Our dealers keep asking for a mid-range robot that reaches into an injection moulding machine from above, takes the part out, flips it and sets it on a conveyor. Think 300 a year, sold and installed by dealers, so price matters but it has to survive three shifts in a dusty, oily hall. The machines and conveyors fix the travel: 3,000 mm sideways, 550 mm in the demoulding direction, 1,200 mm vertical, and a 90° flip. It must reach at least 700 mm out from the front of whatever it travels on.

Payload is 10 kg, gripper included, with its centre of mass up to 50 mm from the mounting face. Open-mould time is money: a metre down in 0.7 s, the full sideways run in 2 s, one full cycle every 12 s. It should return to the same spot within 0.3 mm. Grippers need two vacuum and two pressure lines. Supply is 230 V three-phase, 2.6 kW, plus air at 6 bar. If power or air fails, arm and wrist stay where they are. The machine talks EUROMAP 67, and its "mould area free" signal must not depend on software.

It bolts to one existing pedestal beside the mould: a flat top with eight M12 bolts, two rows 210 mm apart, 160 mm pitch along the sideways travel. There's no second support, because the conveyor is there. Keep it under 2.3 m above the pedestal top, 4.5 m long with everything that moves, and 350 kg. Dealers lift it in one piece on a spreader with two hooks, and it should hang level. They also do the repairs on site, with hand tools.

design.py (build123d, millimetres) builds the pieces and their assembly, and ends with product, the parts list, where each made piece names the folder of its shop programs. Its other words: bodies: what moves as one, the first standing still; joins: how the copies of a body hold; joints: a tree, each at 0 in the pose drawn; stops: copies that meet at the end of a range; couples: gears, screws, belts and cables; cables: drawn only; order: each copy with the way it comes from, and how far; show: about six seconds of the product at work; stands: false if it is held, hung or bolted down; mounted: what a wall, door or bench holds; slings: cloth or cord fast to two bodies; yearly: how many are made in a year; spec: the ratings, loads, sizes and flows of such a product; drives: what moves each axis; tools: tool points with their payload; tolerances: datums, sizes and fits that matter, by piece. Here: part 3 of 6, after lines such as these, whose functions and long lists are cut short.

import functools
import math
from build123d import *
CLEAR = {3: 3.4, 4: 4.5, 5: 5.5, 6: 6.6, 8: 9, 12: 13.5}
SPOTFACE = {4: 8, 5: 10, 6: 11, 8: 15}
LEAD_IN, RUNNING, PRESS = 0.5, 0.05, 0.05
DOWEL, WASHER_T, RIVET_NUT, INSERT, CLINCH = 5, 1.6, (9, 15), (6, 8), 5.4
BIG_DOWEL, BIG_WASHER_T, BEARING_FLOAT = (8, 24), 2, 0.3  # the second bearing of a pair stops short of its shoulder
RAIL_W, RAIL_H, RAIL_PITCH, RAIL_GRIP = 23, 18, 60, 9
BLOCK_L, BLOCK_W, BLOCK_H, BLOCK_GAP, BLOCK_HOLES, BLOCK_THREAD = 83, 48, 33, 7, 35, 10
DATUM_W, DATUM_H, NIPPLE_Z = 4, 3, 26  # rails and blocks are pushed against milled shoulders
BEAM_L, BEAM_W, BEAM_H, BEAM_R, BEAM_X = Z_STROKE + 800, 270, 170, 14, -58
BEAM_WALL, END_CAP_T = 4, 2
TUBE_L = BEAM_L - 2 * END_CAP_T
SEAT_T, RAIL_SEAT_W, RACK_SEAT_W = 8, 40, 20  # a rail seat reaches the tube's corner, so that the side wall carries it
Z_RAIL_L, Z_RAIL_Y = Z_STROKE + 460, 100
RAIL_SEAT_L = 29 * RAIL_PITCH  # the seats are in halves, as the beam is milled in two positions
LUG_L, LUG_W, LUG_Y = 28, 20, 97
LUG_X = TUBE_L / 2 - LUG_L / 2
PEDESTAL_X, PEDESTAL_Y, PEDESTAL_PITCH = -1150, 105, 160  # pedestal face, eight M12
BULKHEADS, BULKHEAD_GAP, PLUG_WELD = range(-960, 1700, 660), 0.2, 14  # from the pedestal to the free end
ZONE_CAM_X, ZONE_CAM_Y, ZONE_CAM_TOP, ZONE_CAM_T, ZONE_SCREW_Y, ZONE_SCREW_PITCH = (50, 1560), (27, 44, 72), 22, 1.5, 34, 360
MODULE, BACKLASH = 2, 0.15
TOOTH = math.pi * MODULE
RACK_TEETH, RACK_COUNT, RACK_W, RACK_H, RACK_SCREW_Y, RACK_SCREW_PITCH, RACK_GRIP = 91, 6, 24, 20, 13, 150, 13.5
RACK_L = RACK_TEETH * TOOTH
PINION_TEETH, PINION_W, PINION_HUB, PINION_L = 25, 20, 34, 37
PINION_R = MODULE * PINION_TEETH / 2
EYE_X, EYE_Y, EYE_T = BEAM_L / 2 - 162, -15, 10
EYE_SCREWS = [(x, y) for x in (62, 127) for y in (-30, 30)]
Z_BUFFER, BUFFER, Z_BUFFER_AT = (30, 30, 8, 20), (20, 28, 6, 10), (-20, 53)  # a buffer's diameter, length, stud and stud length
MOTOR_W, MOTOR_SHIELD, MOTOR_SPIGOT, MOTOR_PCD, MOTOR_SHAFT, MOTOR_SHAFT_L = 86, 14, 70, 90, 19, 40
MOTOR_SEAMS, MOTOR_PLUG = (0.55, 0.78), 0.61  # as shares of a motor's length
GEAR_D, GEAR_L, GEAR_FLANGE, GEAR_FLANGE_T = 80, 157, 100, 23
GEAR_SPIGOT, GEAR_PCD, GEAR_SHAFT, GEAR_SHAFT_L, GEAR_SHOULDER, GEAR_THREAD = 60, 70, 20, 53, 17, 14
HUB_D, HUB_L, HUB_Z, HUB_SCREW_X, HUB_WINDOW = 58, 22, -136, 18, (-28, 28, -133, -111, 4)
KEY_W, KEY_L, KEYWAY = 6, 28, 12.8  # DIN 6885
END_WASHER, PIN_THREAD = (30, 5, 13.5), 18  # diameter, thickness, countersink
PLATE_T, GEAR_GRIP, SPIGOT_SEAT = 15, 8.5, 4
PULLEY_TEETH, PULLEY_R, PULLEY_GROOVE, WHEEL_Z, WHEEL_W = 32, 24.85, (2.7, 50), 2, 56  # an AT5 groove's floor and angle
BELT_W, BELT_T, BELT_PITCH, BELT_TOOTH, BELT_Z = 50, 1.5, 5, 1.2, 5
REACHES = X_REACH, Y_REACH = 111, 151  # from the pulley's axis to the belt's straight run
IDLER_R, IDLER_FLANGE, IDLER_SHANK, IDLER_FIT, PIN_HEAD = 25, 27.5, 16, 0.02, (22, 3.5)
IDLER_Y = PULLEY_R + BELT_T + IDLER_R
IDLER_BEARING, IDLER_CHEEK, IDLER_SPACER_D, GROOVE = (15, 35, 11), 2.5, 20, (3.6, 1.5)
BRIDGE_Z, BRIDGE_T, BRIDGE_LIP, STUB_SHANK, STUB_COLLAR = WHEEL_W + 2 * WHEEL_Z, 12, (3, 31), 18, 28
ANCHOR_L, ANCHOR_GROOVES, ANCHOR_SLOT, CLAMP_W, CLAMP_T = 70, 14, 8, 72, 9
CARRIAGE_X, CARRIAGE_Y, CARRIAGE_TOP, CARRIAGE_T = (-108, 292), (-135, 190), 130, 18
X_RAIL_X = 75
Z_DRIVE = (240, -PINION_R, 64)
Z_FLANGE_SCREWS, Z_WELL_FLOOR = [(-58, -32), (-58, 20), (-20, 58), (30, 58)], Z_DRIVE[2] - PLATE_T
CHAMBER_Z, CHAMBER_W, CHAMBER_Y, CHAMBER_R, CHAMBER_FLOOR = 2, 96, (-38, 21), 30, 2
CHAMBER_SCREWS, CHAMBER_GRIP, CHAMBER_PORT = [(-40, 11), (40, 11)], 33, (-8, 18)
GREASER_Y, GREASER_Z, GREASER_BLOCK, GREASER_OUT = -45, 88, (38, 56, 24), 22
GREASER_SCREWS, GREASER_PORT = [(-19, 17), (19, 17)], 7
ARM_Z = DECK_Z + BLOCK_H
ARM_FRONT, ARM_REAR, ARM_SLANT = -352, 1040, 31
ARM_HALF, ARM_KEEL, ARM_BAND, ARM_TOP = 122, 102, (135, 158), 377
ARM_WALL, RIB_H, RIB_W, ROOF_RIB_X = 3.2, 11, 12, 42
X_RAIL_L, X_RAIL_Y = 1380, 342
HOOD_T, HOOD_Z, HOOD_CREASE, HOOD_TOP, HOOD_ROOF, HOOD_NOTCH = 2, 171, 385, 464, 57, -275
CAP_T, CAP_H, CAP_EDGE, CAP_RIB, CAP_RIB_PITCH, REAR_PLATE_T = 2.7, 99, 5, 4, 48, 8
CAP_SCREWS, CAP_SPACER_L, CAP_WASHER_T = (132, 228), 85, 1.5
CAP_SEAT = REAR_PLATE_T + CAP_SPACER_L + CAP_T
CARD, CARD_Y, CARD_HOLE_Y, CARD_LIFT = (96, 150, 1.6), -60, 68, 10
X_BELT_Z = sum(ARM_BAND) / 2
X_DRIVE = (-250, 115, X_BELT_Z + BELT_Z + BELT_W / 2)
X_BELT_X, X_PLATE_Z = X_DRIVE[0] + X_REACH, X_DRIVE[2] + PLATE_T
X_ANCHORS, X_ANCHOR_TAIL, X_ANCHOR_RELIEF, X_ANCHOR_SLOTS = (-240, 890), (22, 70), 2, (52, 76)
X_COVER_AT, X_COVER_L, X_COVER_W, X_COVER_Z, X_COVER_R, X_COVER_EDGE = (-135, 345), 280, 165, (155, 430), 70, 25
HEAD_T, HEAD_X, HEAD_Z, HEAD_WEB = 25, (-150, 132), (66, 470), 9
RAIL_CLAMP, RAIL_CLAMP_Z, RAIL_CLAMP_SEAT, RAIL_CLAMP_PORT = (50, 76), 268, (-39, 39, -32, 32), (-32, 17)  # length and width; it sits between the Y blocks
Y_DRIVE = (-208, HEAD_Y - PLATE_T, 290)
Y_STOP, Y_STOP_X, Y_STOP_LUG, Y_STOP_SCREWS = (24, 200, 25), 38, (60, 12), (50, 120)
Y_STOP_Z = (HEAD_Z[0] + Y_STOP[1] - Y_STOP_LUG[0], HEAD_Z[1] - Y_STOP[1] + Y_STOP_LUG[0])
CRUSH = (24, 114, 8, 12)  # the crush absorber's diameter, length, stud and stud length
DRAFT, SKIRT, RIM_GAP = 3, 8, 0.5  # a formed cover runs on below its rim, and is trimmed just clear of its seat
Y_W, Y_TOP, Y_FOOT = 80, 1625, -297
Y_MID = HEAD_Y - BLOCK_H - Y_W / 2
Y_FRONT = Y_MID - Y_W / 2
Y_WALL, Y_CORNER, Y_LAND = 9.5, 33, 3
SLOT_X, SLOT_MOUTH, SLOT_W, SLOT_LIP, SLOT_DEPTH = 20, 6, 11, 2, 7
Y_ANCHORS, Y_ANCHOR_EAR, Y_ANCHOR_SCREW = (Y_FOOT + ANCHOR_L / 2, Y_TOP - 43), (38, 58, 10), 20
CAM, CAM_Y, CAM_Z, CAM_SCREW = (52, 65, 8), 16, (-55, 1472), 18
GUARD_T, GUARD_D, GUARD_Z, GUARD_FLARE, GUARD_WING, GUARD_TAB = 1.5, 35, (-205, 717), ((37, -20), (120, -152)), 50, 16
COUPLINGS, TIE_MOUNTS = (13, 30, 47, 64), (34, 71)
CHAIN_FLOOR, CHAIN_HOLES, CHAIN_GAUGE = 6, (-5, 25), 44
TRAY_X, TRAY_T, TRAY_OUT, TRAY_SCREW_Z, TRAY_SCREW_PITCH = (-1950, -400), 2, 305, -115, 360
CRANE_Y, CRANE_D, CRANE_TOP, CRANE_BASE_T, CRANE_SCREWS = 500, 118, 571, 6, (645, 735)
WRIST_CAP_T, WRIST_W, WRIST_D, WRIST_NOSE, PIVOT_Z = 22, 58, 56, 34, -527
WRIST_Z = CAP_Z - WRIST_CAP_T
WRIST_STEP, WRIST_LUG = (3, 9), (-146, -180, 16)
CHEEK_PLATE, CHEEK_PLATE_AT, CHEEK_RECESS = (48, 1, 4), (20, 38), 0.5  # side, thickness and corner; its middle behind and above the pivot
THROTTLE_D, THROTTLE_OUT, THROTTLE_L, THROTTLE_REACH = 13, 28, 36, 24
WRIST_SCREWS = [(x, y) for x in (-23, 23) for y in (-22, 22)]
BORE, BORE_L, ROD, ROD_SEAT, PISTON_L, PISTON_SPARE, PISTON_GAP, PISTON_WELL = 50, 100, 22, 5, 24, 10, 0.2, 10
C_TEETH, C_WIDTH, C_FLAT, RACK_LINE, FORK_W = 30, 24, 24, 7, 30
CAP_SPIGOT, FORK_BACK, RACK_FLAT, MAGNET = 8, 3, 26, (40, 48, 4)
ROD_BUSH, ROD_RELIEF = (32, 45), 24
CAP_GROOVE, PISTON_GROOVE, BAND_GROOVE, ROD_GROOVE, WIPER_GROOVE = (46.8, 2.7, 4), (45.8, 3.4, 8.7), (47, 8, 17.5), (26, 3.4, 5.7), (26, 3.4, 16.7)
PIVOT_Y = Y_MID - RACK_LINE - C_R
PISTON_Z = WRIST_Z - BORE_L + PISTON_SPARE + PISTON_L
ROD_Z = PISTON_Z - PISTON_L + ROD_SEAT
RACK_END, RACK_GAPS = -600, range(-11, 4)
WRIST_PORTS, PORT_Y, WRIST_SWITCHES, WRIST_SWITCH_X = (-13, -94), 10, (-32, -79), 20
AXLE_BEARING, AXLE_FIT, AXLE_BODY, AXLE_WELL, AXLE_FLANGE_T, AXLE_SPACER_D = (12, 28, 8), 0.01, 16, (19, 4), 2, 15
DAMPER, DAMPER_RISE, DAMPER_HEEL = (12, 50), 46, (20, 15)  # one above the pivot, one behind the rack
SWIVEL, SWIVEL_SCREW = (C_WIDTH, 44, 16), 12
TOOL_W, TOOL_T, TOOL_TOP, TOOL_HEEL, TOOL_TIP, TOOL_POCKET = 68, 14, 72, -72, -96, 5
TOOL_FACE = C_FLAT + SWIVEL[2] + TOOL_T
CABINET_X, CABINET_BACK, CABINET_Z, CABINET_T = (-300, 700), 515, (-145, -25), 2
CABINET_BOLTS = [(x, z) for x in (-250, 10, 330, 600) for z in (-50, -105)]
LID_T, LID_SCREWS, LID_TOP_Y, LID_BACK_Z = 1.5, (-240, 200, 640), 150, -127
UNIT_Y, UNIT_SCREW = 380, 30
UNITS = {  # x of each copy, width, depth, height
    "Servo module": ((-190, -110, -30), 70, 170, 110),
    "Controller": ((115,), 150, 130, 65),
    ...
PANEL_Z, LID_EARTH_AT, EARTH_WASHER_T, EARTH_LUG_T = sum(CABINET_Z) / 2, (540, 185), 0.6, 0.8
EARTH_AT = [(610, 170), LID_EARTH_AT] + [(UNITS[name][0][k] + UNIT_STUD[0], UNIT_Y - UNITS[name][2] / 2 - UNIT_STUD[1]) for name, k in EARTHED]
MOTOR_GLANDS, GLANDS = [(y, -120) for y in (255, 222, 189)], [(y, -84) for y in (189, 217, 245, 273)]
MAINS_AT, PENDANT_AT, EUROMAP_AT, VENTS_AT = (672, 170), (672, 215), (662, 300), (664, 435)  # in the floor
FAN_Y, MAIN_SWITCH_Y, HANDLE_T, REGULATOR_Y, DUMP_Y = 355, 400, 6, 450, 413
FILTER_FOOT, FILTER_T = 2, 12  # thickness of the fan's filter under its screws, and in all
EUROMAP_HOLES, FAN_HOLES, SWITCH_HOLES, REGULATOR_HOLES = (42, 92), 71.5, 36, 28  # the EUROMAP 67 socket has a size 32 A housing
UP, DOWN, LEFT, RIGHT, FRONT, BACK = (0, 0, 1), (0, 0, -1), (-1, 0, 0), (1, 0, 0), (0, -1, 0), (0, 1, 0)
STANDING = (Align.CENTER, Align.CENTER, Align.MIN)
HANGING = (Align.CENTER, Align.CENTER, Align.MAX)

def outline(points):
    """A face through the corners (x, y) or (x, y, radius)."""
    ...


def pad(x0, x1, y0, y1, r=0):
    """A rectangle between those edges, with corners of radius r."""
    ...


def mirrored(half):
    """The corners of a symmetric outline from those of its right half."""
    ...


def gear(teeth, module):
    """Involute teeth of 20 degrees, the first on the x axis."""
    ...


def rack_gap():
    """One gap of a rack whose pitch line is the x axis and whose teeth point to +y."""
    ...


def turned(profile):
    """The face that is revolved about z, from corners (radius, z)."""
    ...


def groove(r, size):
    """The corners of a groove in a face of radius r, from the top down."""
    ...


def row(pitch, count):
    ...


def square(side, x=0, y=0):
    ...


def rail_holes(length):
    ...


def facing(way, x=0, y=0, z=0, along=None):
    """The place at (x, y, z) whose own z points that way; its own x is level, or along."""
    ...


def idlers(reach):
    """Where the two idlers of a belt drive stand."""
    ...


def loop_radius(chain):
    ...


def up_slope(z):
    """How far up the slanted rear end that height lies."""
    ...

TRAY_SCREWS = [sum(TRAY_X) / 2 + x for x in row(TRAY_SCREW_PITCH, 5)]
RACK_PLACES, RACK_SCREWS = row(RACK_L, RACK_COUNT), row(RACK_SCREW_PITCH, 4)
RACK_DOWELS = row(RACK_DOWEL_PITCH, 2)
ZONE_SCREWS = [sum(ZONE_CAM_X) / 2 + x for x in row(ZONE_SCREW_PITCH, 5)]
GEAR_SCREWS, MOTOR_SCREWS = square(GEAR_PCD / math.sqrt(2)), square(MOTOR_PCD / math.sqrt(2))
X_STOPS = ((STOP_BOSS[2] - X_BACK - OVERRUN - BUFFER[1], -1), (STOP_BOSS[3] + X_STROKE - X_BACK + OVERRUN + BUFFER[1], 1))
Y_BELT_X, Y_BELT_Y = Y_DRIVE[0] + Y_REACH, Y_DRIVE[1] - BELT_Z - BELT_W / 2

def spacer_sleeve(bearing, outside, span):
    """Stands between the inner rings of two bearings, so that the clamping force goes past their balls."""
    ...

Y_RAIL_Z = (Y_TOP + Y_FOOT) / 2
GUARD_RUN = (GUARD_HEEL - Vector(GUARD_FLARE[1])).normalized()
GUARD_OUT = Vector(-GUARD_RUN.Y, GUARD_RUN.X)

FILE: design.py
WRIST_PIVOT = (PIVOT_Y - Y_MID, PIVOT_Z - WRIST_Z)
DAMPER_SEATS = [facing(FRONT, 0, WRIST_PIVOT[0] - WRIST_NOSE, WRIST_PIVOT[1] + DAMPER_RISE), facing(DOWN, *DAMPER_HEEL, WRIST_PIVOT[1] - WRIST_NOSE + WRIST_STEP[1])]
DAMPER_OUT = [TOOL_FACE - TOOL_T - WRIST_NOSE + step for step in (0, WRIST_STEP[1])]  # from each seat to the tool plate's back
CHEEK_SEAT = facing(RIGHT, WRIST_W / 2 - CHEEK_RECESS, *(pivot + at for pivot, at in zip(WRIST_PIVOT, CHEEK_PLATE_AT)))
NIPPLE_SEAT = facing(BACK, 0, WRIST_D / 2 + WRIST_LUG[2], WRIST_LUG[1] + 9)


def make_wrist_housing():
    """Air cylinder and rod bush above, fork for the pinion below, and a lug with the rack's grease nipple behind; the origin is the mouth of the bore."""
    (y, z), half, nose, (step, rise), (high, low, lug) = WRIST_PIVOT, WRIST_D / 2, WRIST_NOSE, WRIST_STEP, WRIST_LUG
    with BuildPart() as housing:
        back = [(half, high, 10), (half + lug, high, 3), (half + lug, low, 3), (half, low, 10), (half, z - nose + rise), (step, z - nose + rise, 10), (step - rise, z - nose)]
        side = [(-half, 0), (half, 0), *back, (y - nose, z - nose, nose), (y - nose, z + 62, 14), (-half, z + 82, 10)]
        extrude(Plane.YZ * outline(side), WRIST_W / 2, both=True)
        CounterSinkHole(BORE / 2, BORE / 2 + 1, BORE_L, 90)
        with Locations((0, 0, -BORE_L)):
            Hole(ROD_BUSH[0] / 2, ROD_BUSH[1])
        Hole(ROD_RELIEF / 2)
        extrude(Plane.XZ.offset(FORK_BACK) * pad(-FORK_W / 2, FORK_W / 2, z - 2 * nose, z + nose + 3, 8.5), 3 * nose, mode=Mode.SUBTRACT)
        with Locations(facing(RIGHT, WRIST_W / 2, y, z), facing(LEFT, -WRIST_W / 2, y, z)):
            CounterBoreHole(AXLE_BODY / 2, AXLE_WELL[0] / 2, AXLE_WELL[1], WRIST_W / 2)
        with BuildSketch(Plane(CHEEK_SEAT)):
            RectangleRounded(CHEEK_PLATE[0] + 0.5, CHEEK_PLATE[0] + 0.5, CHEEK_PLATE[2] + 0.25)
        extrude(amount=CHEEK_RECESS, mode=Mode.SUBTRACT)
        for seat, out in zip(DAMPER_SEATS, DAMPER_OUT):
            with Locations(seat):
                Hole(DAMPER[0] / 2, DAMPER[1] - out + 4)
        with Locations(NIPPLE_SEAT):
            CounterBoreHole(4 / 2, 6 / 2, 10, half + lug)
        with Locations(WRIST_SCREWS):
            Hole(5 / 2, 14)
        with Locations([facing(RIGHT, WRIST_W / 2, PORT_Y, port) for port in WRIST_PORTS]):
            Hole(5 / 2, 16)
        with Locations([facing(BACK, WRIST_SWITCH_X, half, height) for height in WRIST_SWITCHES]):
            Hole(3 / 2, 7.5)
    return housing.part


def make_cheek_plate():
    """Light square plate, bonded into a recess in the wrist's right cheek."""
    side, thick, corner = CHEEK_PLATE
    with BuildPart() as plate:
        with BuildSketch():
            RectangleRounded(side, side, corner)
        extrude(amount=thick)
    return plate.part


def make_piston():
    """With a step for the magnet, and grooves for a 45 x 2.5 O-ring and the wear band; z = 0 is the crown."""
    r, step, c = BORE / 2 - PISTON_GAP, MAGNET[0] / 2 - RUNNING, LEAD_IN
    with BuildPart() as piston:
        rim = [(step, 0), (step, -MAGNET[2]), (r, -MAGNET[2]), *groove(r, PISTON_GROOVE), *groove(r, BAND_GROOVE), (r, c - PISTON_L), (r - c, -PISTON_L)]
        revolve(turned([(0, 0), *rim, (ROD / 2, -PISTON_L), (ROD / 2, ROD_SEAT - PISTON_L), (0, ROD_SEAT - PISTON_L)]), Axis.Z)
        CounterBoreHole(CLEAR[8] / 2, SPOTFACE[8] / 2, PISTON_WELL)
    return piston.part


def make_rod_bush():
    """Bronze guide that takes the mesh's side force. Its seal and wiper lie above the highest place of the teeth."""
    r, outside, length, c = ROD / 2, (ROD_BUSH[0] + PRESS) / 2, ROD_BUSH[1], LEAD_IN
    with BuildPart() as bush:
        revolve(turned([(outside, 0), (r, 0), *groove(r, ROD_GROOVE), *groove(r, WIPER_GROOVE), (r, c - length), (r + c, -length), (outside - c, -length), (outside, 2 - length)]), Axis.Z)
    return bush.part


def rod_profile():
    r, end = (ROD - RUNNING) / 2, RACK_END - ROD_Z
    return [(0, 0), (r - 1, 0), (r, -2), (r, end + 1), (r - 1, end), (0, end)]


def make_piston_rack():
    """Hardened and ground rod, whose lower half is the rack that turns the wrist; z = 0 is its top."""
    mesh = PIVOT_Z - ROD_Z
    with BuildPart() as rod:
        revolve(turned(rod_profile()), Axis.Z)
        extrude(Plane.XZ.offset(RACK_LINE + MODULE) * pad(-ROD, ROD, RACK_END - ROD_Z - 1, mesh + RACK_FLAT), ROD, mode=Mode.SUBTRACT)
        with BuildSketch(Plane((0, -RACK_LINE, mesh), UP, RIGHT)), Locations([(k * TOOTH, 0) for k in RACK_GAPS]):
            add(rack_gap())
        extrude(amount=ROD, both=True, mode=Mode.SUBTRACT)
        Hole(8 / 2, PIN_THREAD + 2)
    return rod.part


def make_wrist_pinion():
    """Turns on two 6001 bearings; the swivel block is screwed to its flat."""
    seat, width = AXLE_BEARING[1] - AXLE_FIT, AXLE_BEARING[2]

    def half(depth):
        return [(seat / 2 - 2, C_WIDTH / 2 - depth), (seat / 2, C_WIDTH / 2 - depth), (seat / 2, C_WIDTH / 2 - LEAD_IN), (seat / 2 + LEAD_IN, C_WIDTH / 2), (0, C_WIDTH / 2)]

    with BuildPart() as pinion:
        extrude(gear(C_TEETH, MODULE), C_WIDTH / 2, both=True)
        revolve(turned(half(width + BEARING_FLOAT) + [(r, -z) for r, z in reversed(half(width))]), Axis.Z, mode=Mode.SUBTRACT)
        split(bisect_by=Plane.YZ.offset(-C_FLAT))
        with Locations([facing(LEFT, -C_FLAT, s * SWIVEL_SCREW) for s in (-1, 1)]):
            Hole(5 / 2, 13)
        with Locations(facing(LEFT, -C_FLAT)):
            Hole(DOWEL / 2, 7)
    return pinion.part


def make_wrist_spacer():
    return spacer_sleeve(AXLE_BEARING, AXLE_SPACER_D, C_WIDTH)


def axle_profile():
    """The body slides in the right cheek, so the screw that clamps the inner rings cannot draw the fork together; z = 0 is the fork's middle."""
    r, body, c = (AXLE_BEARING[0] - 0.02) / 2, (AXLE_BODY - 0.03) / 2, LEAD_IN
    top, shoulder, end = WRIST_W / 2, C_WIDTH / 2, AXLE_WELL[1] + 2 - WRIST_W / 2
    return [(0, top), (body - c, top), (body, top - c), (body, shoulder + c), (body - c, shoulder), (r, shoulder), (r, end + c), (r - c, end), (0, end)]


def axle_bush_profile():
    """z = 0 is the underside of its flange."""
    r, body, rim, c = AXLE_BEARING[0] / 2, (AXLE_BODY + PRESS) / 2, AXLE_WELL[0] / 2 - 0.25, LEAD_IN
    end = AXLE_WELL[1] + (C_WIDTH - WRIST_W) / 2
    return [(CLEAR[6] / 2, AXLE_FLANGE_T), (rim, AXLE_FLANGE_T), (rim, 0), (body, 0), (body, end + c), (body - c, end), (r, end), (r, -1), (CLEAR[6] / 2, -1)]


def make_axle_bush():
    """Pressed into the left cheek; it locates the axle and both inner rings."""
    with BuildPart() as bush:
        revolve(turned(axle_bush_profile()), Axis.Z)
    return bush.part


def make_wrist_axle():
    with BuildPart() as axle:
        revolve(turned(axle_profile()), Axis.Z)
        with Locations((0, 0, axle_profile()[-1][1])):
            Hole(6 / 2, PIN_THREAD)
    return axle.part


def make_swivel_block():
    with BuildPart() as block:
        Box(*SWIVEL, align=STANDING)
        with GridLocations(0, 2 * SWIVEL_SCREW, 1, 2):
            Hole(CLEAR[5] / 2)
        Hole(DOWEL / 2)
    return block.part


def make_tool_plate():
    """Takes the gripper on four M6 threads and two 6 mm dowel holes."""
    half = TOOL_W / 2
    with BuildPart() as plate:
        extrude(outline(mirrored([(half, TOOL_TOP, 4), (half, TOOL_HEEL, 6), (0, TOOL_TIP)])), TOOL_T)
        with BuildSketch(Plane.XY.offset(TOOL_T)):
            for s, end in ((1, TOOL_TOP - 8), (-1, TOOL_HEEL + 4)):
                add(outline([(9, s * 8, 3.5), (half - 6, s * 8, 3.5), (half - 6, end - s * 14, 3.5), (16, end, 3.5), (9, end - s * 8, 3.5)]))
            mirror(about=Plane.YZ)
        extrude(amount=-TOOL_POCKET, mode=Mode.SUBTRACT)
        with Locations([(s * (half - 7), y) for s in (-1, 1) for y in (TOOL_TOP - 7, TOOL_HEEL + 4)]):
            Hole(6 / 2)
        with Locations([(s * (half - 7), 0, TOOL_T) for s in (-1, 1)]):
            CounterSinkHole(6 / 2, 6 / 2 + LEAD_IN, TOOL_T, 90)
        with Locations([(0, s * SWIVEL_SCREW, TOOL_T) for s in (-1, 1)]):
            CounterBoreHole(CLEAR[5] / 2, SPOTFACE[5] / 2, 5.5)
        with GridLocations(0, 28, 1, 3):
            Hole(4 / 2)
        with Locations(facing(DOWN)):
            CounterSinkHole(DOWEL / 2, DOWEL / 2 + LEAD_IN, 9, 90)
    return plate.part


def cap_body(wall):
    """The rear cap as a solid, less that wall: a dome on the arm's slanted end, with ribs across it."""
    length, crease, band = up_slope(HOOD_TOP), up_slope(HOOD_CREASE), up_slope(ARM_BAND[0])
    lean = math.tan(math.radians(DRAFT + 1))

    def skin(v, a):
        """The point of the dome at v up the slope, a degrees round its arch."""
        sides = (ARM_KEEL + (ARM_HALF - ARM_KEEL) * v / band, ARM_HALF, ARM_HALF - (ARM_HALF - HOOD_ROOF) * (v - crease) / (length - crease))
        half = sum(side ** -50 for side in sides) ** (-1 / 50)  # the narrowest of the three, with the corners blended
        swell = math.sin(math.pi * ((v + 14) / (length + 34)) ** 0.8) ** 0.75
        ribs = CAP_RIB * math.cos(2 * math.pi * (v - CAP_SCREWS[0]) / CAP_RIB_PITCH) * swell ** 2
        across, up = (math.copysign(abs(c) ** 0.5, c) for c in (round(f(math.radians(a)), 9) for f in (math.cos, math.sin)))
        z = ((CAP_H + 12) * swell - 12 + ribs + SKIRT + 2) * up - SKIRT - 2
        return Vector((half - lean * z) * across, v, z)

    def under(v, a):
        """The point that lies a wall's thickness under it."""
        return skin(v, a) + (skin(v, min(a + 1, 180)) - skin(v, max(a - 1, 0))).cross(skin(v + 1, a) - skin(v - 1, a)).normalized() * wall

    arch = [a - 13 * math.sin(math.radians(4 * a)) for a in range(0, 181, 9)]
    dome = Face.make_surface_from_array_of_points([[under(length * k / 72, a) for a in arch] for k in range(-1, 74)], tol=0.06, min_deg=3, max_deg=3)
    with BuildPart() as body:
        low, rise = -SKIRT, CAP_H + 2 * SKIRT
        ends = [(wall + lean * z, z) for z in (rise, low)] + [(length - wall - lean * z, z) for z in (low, rise)]
        extrude(Plane.YZ * outline(ends), 2 * ARM_HALF, both=True)
        split(bisect_by=dome, keep=Keep.BOTTOM)
        fillet(body.edges().filter_by(GeomType.BSPLINE).filter_by(lambda edge: (edge @ 0.5).Z > 0), CAP_EDGE - wall)
        with Locations([(0, v, CAP_SEAT - wall) for v in CAP_SCREWS]):
            Cone(7, 37, 6, align=STANDING, mode=Mode.SUBTRACT)  # flats for the screws
    return body.part


def make_rear_cap():
    """Thermoformed red cap."""
    with BuildPart() as cap:
        add(cap_body(0))
        add(cap_body(CAP_T), mode=Mode.SUBTRACT)
        split(bisect_by=Plane.XY.offset(RIM_GAP))
        with Locations([(0, v, CAP_SEAT) for v in CAP_SCREWS]):
            Hole(CLEAR[6] / 2, 2 * CAP_T)
    return cap.part

# ================================================================ Bought parts
@functools.cache
def screw(standard, d, length):
    """ISO4762, ISO7380, ISO10642 or TAPPING; the origin is on the face that bears, the shank points down."""
    r, tip = d / 2, min(0.12 * d, 0.6)
    socket = {3: 2.5, 4: 3, 5: 4, 6: 5, 8: 6}.get(d)
    if standard == "ISO4762":
        rim = {3: 5.5, 4: 7, 5: 8.5, 6: 10, 8: 13}[d] / 2
        head, top = [(r, 0), (rim, 0), (rim, 0.9 * d), (0.9 * rim, d)], d
    elif standard == "ISO7380":
        rim, top, socket = {4: 7.6, 5: 9.5, 6: 10.5, 8: 14}[d] / 2, 0.55 * d, socket - 1
        head = [(r, 0), (rim, 0), (rim, 0.15 * top), (0.9 * rim, 0.4 * top), (0.55 * rim, top)]
    elif standard == "ISO10642":
        head, top, socket = [(r, -0.62 * d), (1.12 * d, 0)], 0, socket - 1
    else:
        head, top, socket = [(r, 0), (0.95 * d, 0), (0.95 * d, 0.48 * d), (0.62 * d, 0.83 * d)], 0.83 * d, 2.5
    point = [(0.1 * d, -length), (r, 0.8 * d - length)] if standard == "TAPPING" else [(r - tip, -length), (r, tip - length)]
    with BuildPart() as part:
        revolve(turned([(0, -length), *point, *head, (0, top)]), Axis.Z)
        with BuildSketch(Plane.XY.offset(top)):
            RegularPolygon(socket / 2, 6, major_radius=False)
        extrude(amount=-0.4 * d, mode=Mode.SUBTRACT)
    return part.part


def round_part(*profile):
    with BuildPart() as part:
        revolve(turned(list(profile)), Axis.Z)
    return part.part


def ring(bore, outside, height):
    return round_part((bore / 2, 0), (outside / 2, 0), (outside / 2, height), (bore / 2, height))


def bearing_ring(size, outer):
    bore, outside, width = size
    race = bore + 0.318 * (outside - bore)
    return ring(race + 0.1, outside, width) if outer else ring(bore, race, width)


def dowel(d, length):
    r, c = d / 2, d / 10
    return round_part((0, 0), (r - c, 0), (r, c), (r, length - c), (r - c, length), (0, length))


def set_screw(d, length):
    with BuildPart() as part:
        add(round_part((0, 0), (d / 2, 0), (d / 2, 0.6 - length), (d / 2 - 0.6, -length), (0, -length)))
        with BuildSketch():
            RegularPolygon(d / 4, 6, major_radius=False)
        extrude(amount=-1.3 * d, mode=Mode.SUBTRACT)
    return part.part


def nipple(stud):
    """Cone grease nipple."""
    with BuildPart() as part:
        add(round_part((0, -stud), (3, -stud), (3, 0), (3, 3), (2, 4.5), (2, 6), (3.2, 7.5), (2, 10), (0, 10)))
        with BuildSketch():
            RegularPolygon(3.2, 6, major_radius=False)
        extrude(amount=3)
    return part.part


def o_ring(bore, cord):
    with BuildPart() as seal:
        Torus((bore + cord) / 2, cord / 2)
    return seal.part


def thin_nut(d, flats, height):
    with BuildPart() as nut:
        with BuildSketch():
            RegularPolygon(flats / 2, 6, major_radius=False)
            Circle(d / 2, mode=Mode.SUBTRACT)
        extrude(amount=height)
    return nut.part


def spacer(d, flats, length, stud):
    """Hexagon spacer with a stud below and a thread on top."""
    with BuildPart() as part:
        with BuildSketch():
            RegularPolygon(flats / 2, 6, major_radius=False)
        extrude(amount=length)
        Cylinder(d / 2, stud, align=HANGING)
        with Locations((0, 0, length)):
            Hole(d / 2, min(2.5 * d, length - 2))
    return part.part


def buffer(d, length, stud, reach):
    """Rubber buffer on a stud."""
    return round_part((0, -reach), (stud / 2, -reach), (stud / 2, 0), (d / 2, 0), (d / 2, 3), (0.38 * d, length, 3), (0, length))


def rail_section(play):
    w, waist = RAIL_W / 2 + play, RAIL_W / 2 - 2.5 + play
    return outline(mirrored([(w, 0), (w, 5 + play), (waist, 7.5 + play), (waist, 10.5 - play), (w, 13 - play), (w, RAIL_H - 2), (w - 2, RAIL_H + play)]))


def make_rail(length):
    with BuildPart() as rail:
        extrude(Plane.YZ * rail_section(0), length / 2, both=True)
        with Locations([(x, 0, RAIL_H) for x in rail_holes(length)]):
            CounterBoreHole(7 / 2, SPOTFACE[6] / 2, RAIL_H - RAIL_GRIP)
    return rail.part


def make_guide_block():
    """Ball block with its two wipers and its grease nipple; the origin is on the rail's base."""
    with BuildPart() as block:
        extrude(Plane.YZ * pad(-BLOCK_W / 2, BLOCK_W / 2, BLOCK_GAP, BLOCK_H), BLOCK_L / 2 - 12, both=True)
        extrude(Plane.YZ * pad(1 - BLOCK_W / 2, BLOCK_W / 2 - 1, BLOCK_GAP, BLOCK_H - 1.5, 2), BLOCK_L / 2, both=True)
        with Locations(facing(LEFT, -BLOCK_L / 2, 0, NIPPLE_Z)):
            add(nipple(5))
        extrude(Plane.YZ * rail_section(RUNNING), BLOCK_L, both=True, mode=Mode.SUBTRACT)
        with Locations([(*hole, BLOCK_H) for hole in square(BLOCK_HOLES)]):
            Hole(6 / 2, BLOCK_THREAD)
    return block.part


def make_rail_clamp():
    """Springs close it on the rail, air opens it; it is screwed on like a guide block, and the origin is on the rail's base."""
    length, width = RAIL_CLAMP
    with BuildPart() as clamp:
        extrude(Plane.YZ * pad(-width / 2, width / 2, BLOCK_GAP, BLOCK_H), length / 2, both=True)
        with Locations(facing(RIGHT, length / 2, *RAIL_CLAMP_PORT)):
            Cylinder(4.5, 14, align=STANDING)
        extrude(Plane.YZ * rail_section(RUNNING), length, both=True, mode=Mode.SUBTRACT)
        with Locations([(*hole, BLOCK_H) for hole in square(BLOCK_HOLES)]):
            Hole(6 / 2, BLOCK_THREAD)
    return clamp.part


def make_motor_housing(length):
    """Stator housing, encoder cap and plug; z = 0 is the flange's face and the shaft points up."""
    half, notch, plug = MOTOR_W / 2, MOTOR_W / 2 - 18, -round(MOTOR_PLUG * length)
    with BuildPart() as housing:
        with BuildSketch(Plane.XY.offset(-MOTOR_SHIELD)):
            RectangleRounded(MOTOR_W, MOTOR_W, 4)
            with PolarLocations(0, 4):
                add(pad(notch, MOTOR_W, notch, MOTOR_W, 7), mode=Mode.SUBTRACT)
        extrude(amount=MOTOR_SHIELD - length)
        for seam in (*(-round(share * length) for share in MOTOR_SEAMS), 5 - length):
            with BuildSketch(Plane.XY.offset(seam)):
                Rectangle(2 * MOTOR_W, 2 * MOTOR_W)
                Rectangle(MOTOR_W - 2, MOTOR_W - 2, mode=Mode.SUBTRACT)
            extrude(amount=1.5, mode=Mode.SUBTRACT)
        with Locations((0, 0, -MOTOR_SHIELD)):
            Cylinder(22, 110, align=HANGING, mode=Mode.SUBTRACT)
        with Locations(facing(BACK, 0, half, plug - 12)):
            Cylinder(13, 14, align=STANDING)
        with Locations((0, half + 16, plug)):
            Cylinder(13, 44, align=(Align.CENTER, Align.CENTER, Align.CENTER))
        with Locations([(*hole, -length) for hole in ((-30, -16), (30, -16), (-30, 16), (30, 16))]):
            Cylinder(3.5, 2, align=HANGING)
    return housing.part


def make_motor_shield():
    with BuildPart() as shield:
        extrude(pad(-MOTOR_W / 2 - 2, MOTOR_W / 2 + 2, -MOTOR_W / 2 - 2, MOTOR_W / 2 + 2, 6), -MOTOR_SHIELD)
        Cylinder(MOTOR_SPIGOT / 2 - 0.01, 3, align=STANDING)
        Hole(MOTOR_SHAFT / 2 + RUNNING)
        with Locations(MOTOR_SCREWS):
            Hole(CLEAR[6] / 2)
    return shield.part


def make_motor_rotor():
    r, core, back = MOTOR_SHAFT / 2, 22 - RUNNING, -MOTOR_SHIELD - RUNNING
    return round_part((0, back - 109.9), (core, back - 109.9), (core, back), (r, back), (r, MOTOR_SHAFT_L - 1), (r - 1, MOTOR_SHAFT_L), (0, MOTOR_SHAFT_L))


def make_gearbox_case():
    """Ring gear housing and motor adapter with a window on the clamp hub; z = 0 is the output face."""
    with BuildPart() as case:
        Cylinder(GEAR_D / 2, GEAR_L, align=HANGING)
        Cylinder(GEAR_SPIGOT / 2 - 0.01, 3, align=STANDING)
        extrude(Plane.XY.offset(-GEAR_L) * pad(-GEAR_FLANGE / 2, GEAR_FLANGE / 2, -GEAR_FLANGE / 2, GEAR_FLANGE / 2, 4), GEAR_FLANGE_T)
        stages = [(0, 3), (12.5, 3), (12.5, -20), (24, -20), (24, -70), (12.5, -70), (12.5, -85)]
        adapter = [(HUB_D / 2 + 3, -85), (HUB_D / 2 + 3, 4 - GEAR_L), (MOTOR_SPIGOT / 2, 4 - GEAR_L), (MOTOR_SPIGOT / 2, -GEAR_L), (0, -GEAR_L)]
        revolve(turned(stages + adapter), Axis.Z, mode=Mode.SUBTRACT)
        add(hub_window(), mode=Mode.SUBTRACT)
        with Locations([(*hole, -GEAR_L) for hole in MOTOR_SCREWS] + [(*hole, 0) for hole in GEAR_SCREWS]):
            Hole(6 / 2, GEAR_THREAD)
    return case.part


def hub_window():
    with BuildPart() as window:
        extrude(Plane.XZ * pad(*HUB_WINDOW), GEAR_D / 2 + 5)
    return window.part


def make_hub_plug():
    """Shuts a gearbox's window once the hub is tight."""
    with BuildPart() as plug:
        add(hub_window())
        with Locations((0, 0, -GEAR_L)):
            add(ring(GEAR_D - 8, GEAR_D, GEAR_L), mode=Mode.INTERSECT)
    return plug.part


def make_gearbox_output():
    r, collar, carrier = GEAR_SHAFT / 2, 12.5 - RUNNING, 24 - RUNNING
    with BuildPart() as shaft:
        revolve(turned([(0, -50), (carrier, -50), (carrier, -20 - RUNNING), (collar, -20 - RUNNING), (collar, GEAR_SHOULDER), (r, GEAR_SHOULDER), (r, GEAR_SHAFT_L - 1), (r - 1, GEAR_SHAFT_L), (0, GEAR_SHAFT_L)]), Axis.Z)
        with Locations(KEY_SEAT):
            add(make_key(), mode=Mode.SUBTRACT)
        with Locations((0, 0, GEAR_SHAFT_L)):
            Hole(6 / 2, 16)
    return shaft.part


def make_gearbox_input():
    """Sun shaft with the slit hub that clamps the motor's shaft."""
    neck, sun, hub, top = 12.5 - RUNNING, 24 - RUNNING, HUB_D / 2, HUB_Z + HUB_L
    with BuildPart() as shaft:
        revolve(turned([(0, HUB_Z), (hub, HUB_Z), (hub, top), (neck, top), (neck, RUNNING - 70), (sun, RUNNING - 70), (sun, -50.1), (0, -50.1)]), Axis.Z)
        with Locations((0, 0, HUB_Z)):
            Hole(MOTOR_SHAFT / 2, HUB_L - 2)
        extrude(Plane.XY.offset(HUB_Z) * pad(0, HUB_D, -1, 1), HUB_L, mode=Mode.SUBTRACT)
        with Locations(HUB_SCREW):
            Cylinder(SPOTFACE[6] / 2, hub, align=STANDING, mode=Mode.SUBTRACT)
            Cylinder(CLEAR[6] / 2, 10, align=HANGING, mode=Mode.SUBTRACT)
            Hole(6 / 2, hub + 10)
    return shaft.part


def make_key():
    with BuildPart() as key:
        with BuildSketch():
            SlotOverall(KEY_L, KEY_W)
        extrude(amount=KEY_W)
    return key.part


KEY_SEAT = facing(RIGHT, GEAR_SHAFT / 2 - 3.5, 0, (GEAR_SHOULDER + GEAR_SHAFT_L) / 2, UP)
HUB_SCREW = facing(FRONT, HUB_SCREW_X, -10, HUB_Z + HUB_L / 2)


def make_pulley():
    """Stock AT5 pulley with a keyed bore; the belt's teeth seat on the floors of its grooves."""
    (floor, angle), root = PULLEY_GROOVE, PULLEY_R - BELT_TOOTH
    mouth = floor / 2 + BELT_TOOTH * math.tan(math.radians(angle / 2))
    with BuildPart() as pulley:
        with BuildSketch():
            Circle(PULLEY_R)
            with PolarLocations(0, PULLEY_TEETH, 180 / PULLEY_TEETH):
                add(outline([(root, -floor / 2), (PULLEY_R, -mouth), (PULLEY_R, mouth), (root, floor / 2)]), mode=Mode.SUBTRACT)
            Circle(GEAR_SHAFT / 2, mode=Mode.SUBTRACT)
            add(pad(0, KEYWAY, -KEY_W / 2, KEY_W / 2), mode=Mode.SUBTRACT)
        extrude(amount=WHEEL_W)
    return pulley.part


def make_belt(run, first, last):
    """Open toothed belt as it lies round pulley and idlers and along x = run, with an end in the anchor at y = first and at y = last."""
    reach, back, bend, idler = ANCHOR_L / 2 - 0.5, run - BELT_T, IDLER_R, idlers(run)[0][0]

    def side(s, end):
        return [(run, end + s * reach), (run, s * PULLEY_R, bend + BELT_T)], [(back, s * (PULLEY_R + BELT_T), bend), (back, end + s * reach)]

    (low_face, low_back), (high_face, high_back), rim = side(-1, first), side(1, last), PULLEY_R + BELT_T
    face = low_face + [(-PULLEY_R, -PULLEY_R, PULLEY_R), (-PULLEY_R, PULLEY_R, PULLEY_R)] + high_face[::-1]
    spine = high_back[::-1] + [(-rim, rim, rim), (-rim, -rim, rim)] + low_back
    half = row(BELT_PITCH, ANCHOR_GROOVES)[-1]
    teeth = [Location((run, end + s * (half - k * BELT_PITCH))) for s, end in ((-1, first), (1, last)) for k in range(int((abs(end) + half - IDLER_Y) // BELT_PITCH))]
    for s in (-1, 1):
        teeth += [Location((idler, s * IDLER_Y), -s * a) * Pos(bend + BELT_T, 0) for a in range(10, 85, 11)]
        teeth += [Location(((k + 0.5) * BELT_PITCH, s * PULLEY_R), -s * 90) for k in range(round(idler / BELT_PITCH))]
    teeth += [Rot(0, 0, 90 + (k + 0.5) * 360 / PULLEY_TEETH) * Location((PULLEY_R, 0), 180) for k in range(PULLEY_TEETH // 2)]
    tooth = outline([(-0.3, -1.9), (BELT_TOOTH, -1.2), (BELT_TOOTH, 1.2), (-0.3, 1.9)])
    with BuildPart() as belt:
        with BuildSketch():
            add(outline(face + spine))
            with Locations(teeth):
                add(tooth)
        extrude(amount=BELT_W)
    return belt.part


def make_chain(pitch, width, height, bend, fixed, moving, mount, lanes=(0,)):
    """Energy chain; the origin is the middle of its bend, the fixed leg lies at -y. mount: 1 if the moving end is screwed on from outside, -1 from inside."""
    r, cheek = loop_radius((pitch, width, height, bend)), 3.5
    pins = [Vector(-k * pitch, -r) for k in range(fixed, 0, -1)] + [Vector(0, -r).rotate(Axis.Z, 180 * k / bend) for k in range(bend)] + [Vector(-k * pitch, r) for k in range(moving + 1)]
    links = [Plane((a + b) / 2, b - a, UP).location for a, b in zip(pins, pins[1:])]
    ends = [(pins[0], -1), (pins[-1], mount)]
    with BuildPart() as chain:
        for odd in (0, 1):
            with BuildSketch(Plane.XY.offset(width / 2 - odd), Plane.XY.offset(2 * cheek - odd * 2 - width / 2)), Locations(links[odd::2]):
                SlotCenterToCenter(pitch, height - 1 - odd)
            extrude(amount=3 * odd - 2 * cheek)
        with BuildSketch():
            with Locations(links[1:-1]), GridLocations(0, height - 5, 1, 2):
                Rectangle(0.42 * pitch, 5)
            for pin, s in ends:
                add(pad(pin.X - 12, pin.X + 34, *sorted((pin.Y + s * height / 2, pin.Y + s * (height / 2 - CHAIN_FLOOR)))))
        extrude(amount=width / 2 - 2, both=True)
        with Locations([(pin.X, pin.Y, s * width / 2) for pin in pins for s in (-1, 1)]):
            Hole(0.2 * height, 0.8)
        with Locations([facing(BACK, pin.X + h, pin.Y + s * height / 2, z) for pin, s in ends for h in CHAIN_HOLES for z in lanes]):
            Hole(CLEAR[5] / 2, CHAIN_FLOOR + 1)
    return chain.part


def make_earth_lug():
    """Ring terminal with its crimp barrel toward +x."""
    with BuildPart() as lug:
        with BuildSketch():
            Circle(5)
            add(pad(0, 18, -2, 2))
            Circle(5.3 / 2, mode=Mode.SUBTRACT)
        extrude(amount=EARTH_LUG_T)
        with BuildSketch(Plane.YZ.offset(10)), Locations((0, 2.7)):
            Circle(2.4)
        extrude(amount=8)
    return lug.part


def make_unit(width, depth, height):
    """A housed electrical unit that stands on two M4 threads, with its two terminal strips on top."""
    with BuildPart() as unit:
        extrude(pad(-width / 2, width / 2, -depth / 2, depth / 2, 2), height - 8)
        with Locations((0, 12 - depth / 2, height - 8), (0, depth / 2 - 12, height - 8)):
            Box(width - 10, 14, 8, align=STANDING)
        with Locations((0, -UNIT_SCREW), (0, UNIT_SCREW)):
            Hole(4 / 2, 10)
    return unit.part


def make_block_unit(width, height, depth, holes, stations=0):
    """A housed unit that is screwed on by its back, z = 0; stations are the slices or ribs on its face."""
    with BuildPart() as unit:
        extrude(pad(-width / 2, width / 2, -height / 2, height / 2, 3), depth)
        if stations:
            with Locations((0, 0, depth)), GridLocations((width - 10) / stations, 0, stations, 1):
                Box((width - 10) / stations - 2, height - 20, 12, align=STANDING)
        with Locations(holes):
            Hole(4 / 2, 10)
    return unit.part


def make_fan():
    with BuildPart() as fan:
        add(make_block_unit(80, 80, 25, square(FAN_HOLES)))
        Hole(37)
        Cylinder(16, 25, align=STANDING)
        with Locations((0, 0, 12)), PolarLocations(26, 7):
            Box(24, 2, 18, rotation=(40, 0, 0))
    return fan.part


def make_fan_filter():
    """Filter mat behind a snap-on grille, held by the fan's screws; z = 0 lies on the cabinet's wall."""
    with BuildPart() as guard:
        extrude(pad(-40, 40, -40, 40, 3), FILTER_FOOT)
        extrude(pad(-40, 40, -31, 31, 2), FILTER_T)
        extrude(pad(-31, 31, -40, 40, 2), FILTER_T)
        with BuildSketch(Plane.XY.offset(FILTER_T)), GridLocations(0, 9, 1, 7):
            SlotOverall(56, 5)
        extrude(amount=-2, mode=Mode.SUBTRACT)
        with Locations(square(FAN_HOLES)):
            Hole(CLEAR[4] / 2)
    return guard.part


def make_main_switch():
    """The contact block lies behind the panel, its spindle comes through it."""
    with BuildPart() as switch:
        add(make_block_unit(50, 50, 60, square(SWITCH_HOLES)))
        Cylinder(11, CABINET_T + HANDLE_T - 1, align=HANGING)
    return switch.part


def make_switch_handle():
    """Front plate and rotary knob of the main switch."""
    with BuildPart() as handle:
        extrude(pad(-24, 24, -24, 24, 3), HANDLE_T)
        Cylinder(18, HANDLE_T + 8, align=STANDING)
        extrude(Plane.XY.offset(HANDLE_T + 8) * pad(-5, 5, -21, 21, 3), 14)
        Hole(11 + RUNNING, HANDLE_T)
        with Locations(square(SWITCH_HOLES)):
            Hole(CLEAR[4] / 2)
    return handle.part


def make_regulator():
    """Filter regulator, G1/4, with its knob up and its bowl down."""
    with BuildPart() as regulator:
        add(make_block_unit(44, 40, 50, [(s * REGULATOR_HOLES / 2, 0) for s in (-1, 1)]))
        with Locations(facing(BACK, 0, 20, 27)):
            Cylinder(16, 48, align=STANDING)
        with Locations(facing(FRONT, 0, -20, 27)):
            add(round_part((0, 0), (19, 0), (19, 80, 12), (5, 80), (5, 92), (0, 92)))
        with Locations((0, 0, 50)):
            Cylinder(18, 14, align=STANDING)
    return regulator.part


def make_dump_valve():
    """Coupled to the regulator's outlet, with its coil on top and its silencer below."""
    with BuildPart() as valve:
        add(make_block_unit(30, 40, 50, [(0, s * REGULATOR_HOLES / 2) for s in (-1, 1)]))
        with Locations(facing(BACK, 0, 20, 27)):
            Box(22, 30, 30, align=STANDING)
        with Locations(facing(FRONT, 0, -20, 27)):
            Cylinder(8, 34, align=STANDING)
    return valve.part


def make_gland():
    with BuildPart() as gland:
        add(round_part((6, -8), (8, -8), (8, 0), (7.6, 0), (7.6, 5.5), (10.6, 7), (10.6, 19), (7.6, 25), (6, 25)))
        add(thin_nut(12, 19, 3.5))
    return gland.part


def make_motor_gland():
    with BuildPart() as gland:
        add(round_part((7.5, -8), (10, -8), (10, 0), (9.6, 0), (9.6, 5.5), (12.5, 7), (12.5, 21), (9.5, 27), (7.5, 27)))
        add(thin_nut(15, 24, 3.5))
    return gland.part


def make_proximity_switch():
    return round_part((0, 0), (6, 0), (6, 40), (5, 40), (5, 50), (0, 50))


def make_crush_absorber():
    """Thin-walled tube that folds up once, at a steady force."""
    d, length, stud, reach = CRUSH
    return round_part((0, -reach), (stud / 2, -reach), (stud / 2, 0), (d / 2, 0), (d / 2, length, 1.5), (0, length))


def make_damper():
    """Shock absorber whose rim is a hard stop; z = 0 is that rim."""
    r, length = DAMPER[0] / 2, DAMPER[1]
    return round_part((0, 0), (3.5, 0), (3.5, -1), (4, -1), (4, 0), (r - 0.5, 0), (r, -0.5), (r, 1 - length), (r - 1, -length), (0, -length))


def make_tie_mount():
    """Saddle that the hoses are tied to."""
    with BuildPart() as mount:
        extrude(pad(-4, 4, -4, 4, 1), 6)
        Hole(2.2 / 2)
    return mount.part


def make_elbow(tube, height, reach):
    """Push-in elbow with an M5 stud; its outlet lies at that height and points along y."""
    top = height + tube / 2 + 4
    with BuildPart() as elbow:
        add(round_part((1.2, -5), (2.5, -5), (2.5, 0), (5.5, 0), (5.5, top), (0, top), (0, height + 1), (1.2, height + 1)))
        with Locations(facing(BACK, 0, 0, height)):
            Cylinder(tube / 2 + 2, reach, align=STANDING)
            Cylinder(tube / 2, reach, align=STANDING, mode=Mode.SUBTRACT)
    return elbow.part


def make_throttle():
    """Hollow screw with an M5 stud, a hexagon, and the knurled knob of the throttle's needle."""
    with BuildPart() as throttle:
        knob = [(2, THROTTLE_L + 5), (2, THROTTLE_L + 7), (4.5, THROTTLE_L + 7), (4.5, THROTTLE_L + 12, 1), (0, THROTTLE_L + 12)]
        add(round_part((1.2, -5), (2.5, -5), (2.5, 0), (5, 0), (5, 2), (4, 2), (4, THROTTLE_L + 5), *knob, (0, THROTTLE_OUT), (1.2, THROTTLE_OUT)))
        with BuildSketch(Plane.XY.offset(THROTTLE_L)):
            RegularPolygon(THROTTLE_D / 2, 6, major_radius=False)
        extrude(amount=5)
    return throttle.part


def make_throttle_banjo():
    """Sleeve on the throttle's screw, with the push-in outlet for a 6 mm hose, which points along y."""
    with BuildPart() as banjo:
        with Locations((0, 0, 2)):
            Cylinder(THROTTLE_D / 2, THROTTLE_L - 2, align=STANDING)
        with Locations(facing(BACK, 0, 0, THROTTLE_OUT)):
            Cylinder(5, THROTTLE_REACH, align=STANDING)
            Cylinder(3, THROTTLE_REACH, align=STANDING, mode=Mode.SUBTRACT)
        Hole(4)
    return banjo.part


def grommet(hole):
    """Rubber grommet for that hole in the hood; z = 0 is the sheet's outer face."""
    r, wall = hole / 2, 1.5
    return round_part((r - wall, -HOOD_T - wall), (r + wall, -HOOD_T - wall), (r + wall, -HOOD_T), (r, -HOOD_T), (r, 0), (r + 2 * wall, 0), (r + 2 * wall, wall), (r - wall, wall))


def make_rivet_nut():
    """Flush blind rivet nut, M6, as set: its thread is drawn up to the wall. The bulge behind the wall is left out"""
    r, length = RIVET_NUT[0] / 2, RIVET_NUT[1]
    return round_part((3.4, 0), (3.4, -BEAM_WALL), (3, -BEAM_WALL), (3, -length), (r, -length), (r, 0))


def make_clinch_nut():
    return round_part((2, -0.9), (CLINCH / 2, -0.9), (CLINCH / 2, 0), (3.95, 0), (3.95, 2), (2, 2))


def make_slot_nut():
    with BuildPart() as nut:
        Box(SLOT_W - 0.4, 16, 4, align=HANGING)
        Hole(5 / 2)
    return nut.part


def make_wrist_switch():
    with BuildPart() as switch:
        extrude(pad(-7, 9, -6, 18, 2), 7)
        with Locations((-3, 13, 7)):
            Sphere(2.5)  # lamp
        Hole(CLEAR[3] / 2)
    return switch.part


# ================================================================ Where the copies stand
def on(place, points, z=0, way=UP):
    """The places at those points of a piece's own xy plane, at its height z."""
    return [place * facing(way, *p, z) for p in points]


def each(places, *inner):
    return [a * b for a in places for b in inner]


HERE, BEAM = Location(), Pos(BEAM_X, 0, 0)
Z_RAILS = [BEAM * Location((0, s * Z_RAIL_Y, SEAT_T), 90 + 90 * s) for s in (-1, 1)]
RACKS = [BEAM * Pos(x, 0, SEAT_T) for x in RACK_PLACES]
LUGS = [BEAM * Pos(i * LUG_X, j * LUG_Y, -BEAM_WALL) for i in (-1, 1) for j in (-1, 1)]
EYES = [BEAM * Location((s * EYE_X, EYE_Y), 90 - 90 * s) for s in (-1, 1)]
GLAND_END, SWITCH_END = facing(RIGHT, CABINET_X[0] - CABINET_T), facing(RIGHT, CABINET_X[1])
EARTHS = [*on(HERE, EARTH_AT, CABINET_Z[0] + CABINET_T), facing(DOWN, *LID_EARTH_AT, CABINET_Z[1] - LID_T)]
WALL_HOLES = [facing(BACK, x, BEAM_W / 2, z) for x, z in [(x, TRAY_SCREW_Z) for x in TRAY_SCREWS] + CABINET_BOLTS]
MAINS, PENDANT, EUROMAP = (facing(DOWN, *at, CABINET_Z[0]) for at in (MAINS_AT, PENDANT_AT, EUROMAP_AT))
UNIT_PLACES = {name: [Pos(x, UNIT_Y, CABINET_Z[0] + CABINET_T) for x in unit[0]] for name, unit in UNITS.items()}

X_FRAME, Y_FRAME, X_COVER = facing(DOWN, *X_DRIVE), facing(FRONT, *Y_DRIVE), facing(LEFT, *X_COVER_AT)
BELT_DRIVES = [X_FRAME, Y_FRAME]
GEARBOXES = [facing(DOWN, *Z_DRIVE), *each(BELT_DRIVES, Pos(0, 0, -PLATE_T))]
PINION_TURN = 90 + math.degrees((Z_DRIVE[0] - BEAM_X) % TOOTH / PINION_R)
OUTPUTS = [GEARBOXES[0] * Rot(0, 0, -PINION_TURN), *GEARBOXES[1:]]
GEARBOXES[:2] = each(GEARBOXES[:2], Rot(0, 0, 180))  # the upright motors have their plugs at the back
MOTORS, Z_WELL_AT = each(GEARBOXES, Pos(0, 0, -GEAR_L)), Pos(*Z_DRIVE[:2], Z_WELL_FLOOR)
PINION_END = OUTPUTS[0] * Pos(0, 0, GEAR_SHOULDER + PINION_L)
BRIDGES = each(BELT_DRIVES, Pos(0, 0, BRIDGE_Z))
IDLER_PINS = [frame * Pos(*pin) for frame, reach in zip(BELT_DRIVES, REACHES) for pin in idlers(reach)]
IDLER_BEARINGS = each(IDLER_PINS, Pos(0, 0, WHEEL_Z), Pos(0, 0, WHEEL_Z + WHEEL_W - IDLER_BEARING[2]))
CHAMBER, GREASER = Pos(*Z_DRIVE[:2], CHAMBER_Z), Pos(CARRIAGE_X[1], GREASER_Y, GREASER_Z)
GREASE_PORTS = [GREASER * facing(FRONT, GREASER_OUT, -GREASER_BLOCK[1] / 2, GREASER_PORT, LEFT), CHAMBER * facing(RIGHT, CHAMBER_W / 2, *CHAMBER_PORT, UP)]

X_RAILS = [facing(DOWN, s * X_RAIL_X, X_RAIL_Y, ARM_Z, BACK) for s in (-1, 1)]
X_STOP_PLACES = [Location((0, y, ARM_Z), 90 - 90 * s) for y, s in X_STOPS]
X_GRIPS = [facing(LEFT, X_BELT_X, y, X_BELT_Z, along) for y, along in zip(X_ANCHORS, (UP, DOWN))]
Y_GRIPS = [facing(LEFT, Y_BELT_X, Y_BELT_Y, z) for z in Y_ANCHORS]
HEAD, Y_AXIS = facing(FRONT, 0, ARM_FRONT), Pos(0, Y_MID)
Y_STOP_PLACES = [HEAD * Location((Y_STOP_X, z, HEAD_T), turn) for z, turn in zip(Y_STOP_Z, (180, 0))]
Y_RAIL = facing(BACK, 0, Y_MID + Y_W / 2 + Y_LAND, Y_RAIL_Z, UP)
CAMS = [facing(RIGHT, Y_W / 2, Y_MID, z) for z in CAM_Z]
VALVE_PLATE, GUARD = facing(FRONT, 0, Y_FRONT), facing(FRONT, 0, Y_FRONT - GUARD_D + GUARD_T)
COUPLING_AT = [Vector(GUARD_FLARE[1]) + GUARD_RUN * u + GUARD_OUT * 2 * GUARD_T for u in COUPLINGS]
COUPLING_PLACES = [facing((GUARD_OUT.X, 0, GUARD_OUT.Y), p.X, Y_FRONT - GUARD_D / 2 + GUARD_T, p.Y, BACK) for p in COUPLING_AT]
WRIST, PIVOT, SWING = Pos(0, Y_MID, WRIST_Z), facing(RIGHT, 0, PIVOT_Y, PIVOT_Z), facing(FRONT, 0, PIVOT_Y, PIVOT_Z)
PISTON, BUSH = Pos(0, Y_MID, PISTON_Z), WRIST * Pos(0, 0, -BORE_L)
THROTTLES = [WRIST * facing(RIGHT, WRIST_W / 2, PORT_Y, z) for z in WRIST_PORTS]
AXLE_BUSH = PIVOT * facing(DOWN, z=AXLE_WELL[1] - WRIST_W / 2)
AXLE_BEARINGS = [PIVOT * Pos(0, 0, z) for z in (-C_WIDTH / 2, C_WIDTH / 2 - AXLE_BEARING[2])]
CARD_POSTS = [(s * ROOF_RIB_X, CARD_Y + t * CARD_HOLE_Y) for s in (-1, 1) for t in (-1, 1)]
CRANE_POSTS = [(s * ROOF_RIB_X, y) for s in (-1, 1) for y in CRANE_SCREWS]

PLACES = {
    # Beam
    "Beam": [BEAM],
    "Bulkhead": [BEAM * facing(RIGHT, x - BEAM_WALL / 2, 0, -BEAM_H / 2) for x in BULKHEADS],
    "Rail seat": each(Z_RAILS, *(Pos(x, 0, -SEAT_T) for x in row(RAIL_SEAT_L, 2))),
    "Rack seat": [BEAM * Pos(x, RACK_SCREW_Y) for x in row(RACK_COUNT // 2 * RACK_L, 2)],
    "Pedestal seat": on(BEAM, [(PEDESTAL_X, s * PEDESTAL_Y) for s in (-1, 1)], -BEAM_H, DOWN),
    "Z rail": Z_RAILS,
    "Z rail screw": each(Z_RAILS, *(Pos(x, 0, RAIL_GRIP) for x in rail_holes(Z_RAIL_L))),
    "Rack dowel": each(RACKS, *(Pos(x, RACK_SCREW_Y, -SEAT_T) for x in RACK_DOWELS)),
    "Rack": RACKS,
    "Rack screw": each(RACKS, *(Pos(x, RACK_SCREW_Y, RACK_GRIP) for x in RACK_SCREWS)),
    "Zone cam": [Pos(sum(ZONE_CAM_X) / 2, 0)],
    "Zone cam screw": [Pos(x, ZONE_SCREW_Y, ZONE_CAM_T) for x in ZONE_SCREWS],
    "Eye base": EYES,
    "Lifting eye": each(EYES, facing(FRONT, 0, EYE_T / 2)),
    "Stop plate": each(EYES, facing(RIGHT)),
    "Nut plate": each(EYES, Pos(0, 0, -BEAM_WALL - EYE_T)),
    "Eye screw": each(EYES, *on(HERE, EYE_SCREWS, EYE_T)),
    "Z buffer": each(EYES, facing(LEFT, 0, *Z_BUFFER_AT)),
    "Buffer nut": each(EYES, facing(RIGHT, EYE_T, *Z_BUFFER_AT)),
    "End cap": [BEAM * facing((s, 0, 0), s * TUBE_L / 2, 0, -BEAM_H / 2) for s in (-1, 1)],
    "End cap lug": LUGS,
    "End cap screw": each(LUGS, Pos(0, 0, BEAM_WALL)),
    "Rivet nut": WALL_HOLES,
    "Chain tray": [Pos(sum(TRAY_X) / 2, 0)],
    "Tray screw": [facing(BACK, x, BEAM_W / 2 + TRAY_T, TRAY_SCREW_Z) for x in TRAY_SCREWS],
    # Cabinet
    "Cabinet": [HERE],
    "Cabinet gland end": [GLAND_END],
    "Cabinet switch end": [SWITCH_END],
    "Cabinet lid": [HERE],
    "Cabinet bolt": [facing(BACK, x, BEAM_W / 2 + CABINET_T, z) for x, z in CABINET_BOLTS],
    "Lid screw": [Pos(x, LID_TOP_Y, CABINET_Z[1]) for x in LID_SCREWS] + [facing(BACK, x, CABINET_BACK, LID_BACK_Z) for x in LID_SCREWS],
    "Earth stud": [at * facing(DOWN, z=-t) for at, t in zip(EARTHS, [CABINET_T] * len(EARTH_AT) + [LID_T])],
    "Earth lock washer": EARTHS,
    "Earth lug": each(EARTHS, Pos(0, 0, EARTH_WASHER_T)),
    "Earth nut": each(EARTHS, Pos(0, 0, EARTH_WASHER_T + EARTH_LUG_T)),
    **UNIT_PLACES,
    "Unit screw": each(sum(UNIT_PLACES.values(), []), *on(HERE, [(0, -UNIT_SCREW), (0, UNIT_SCREW)], -CABINET_T, DOWN)),
    "Cable gland": on(GLAND_END, GLANDS, 0, DOWN) + [MAINS],
    "Pendant socket": [PENDANT],
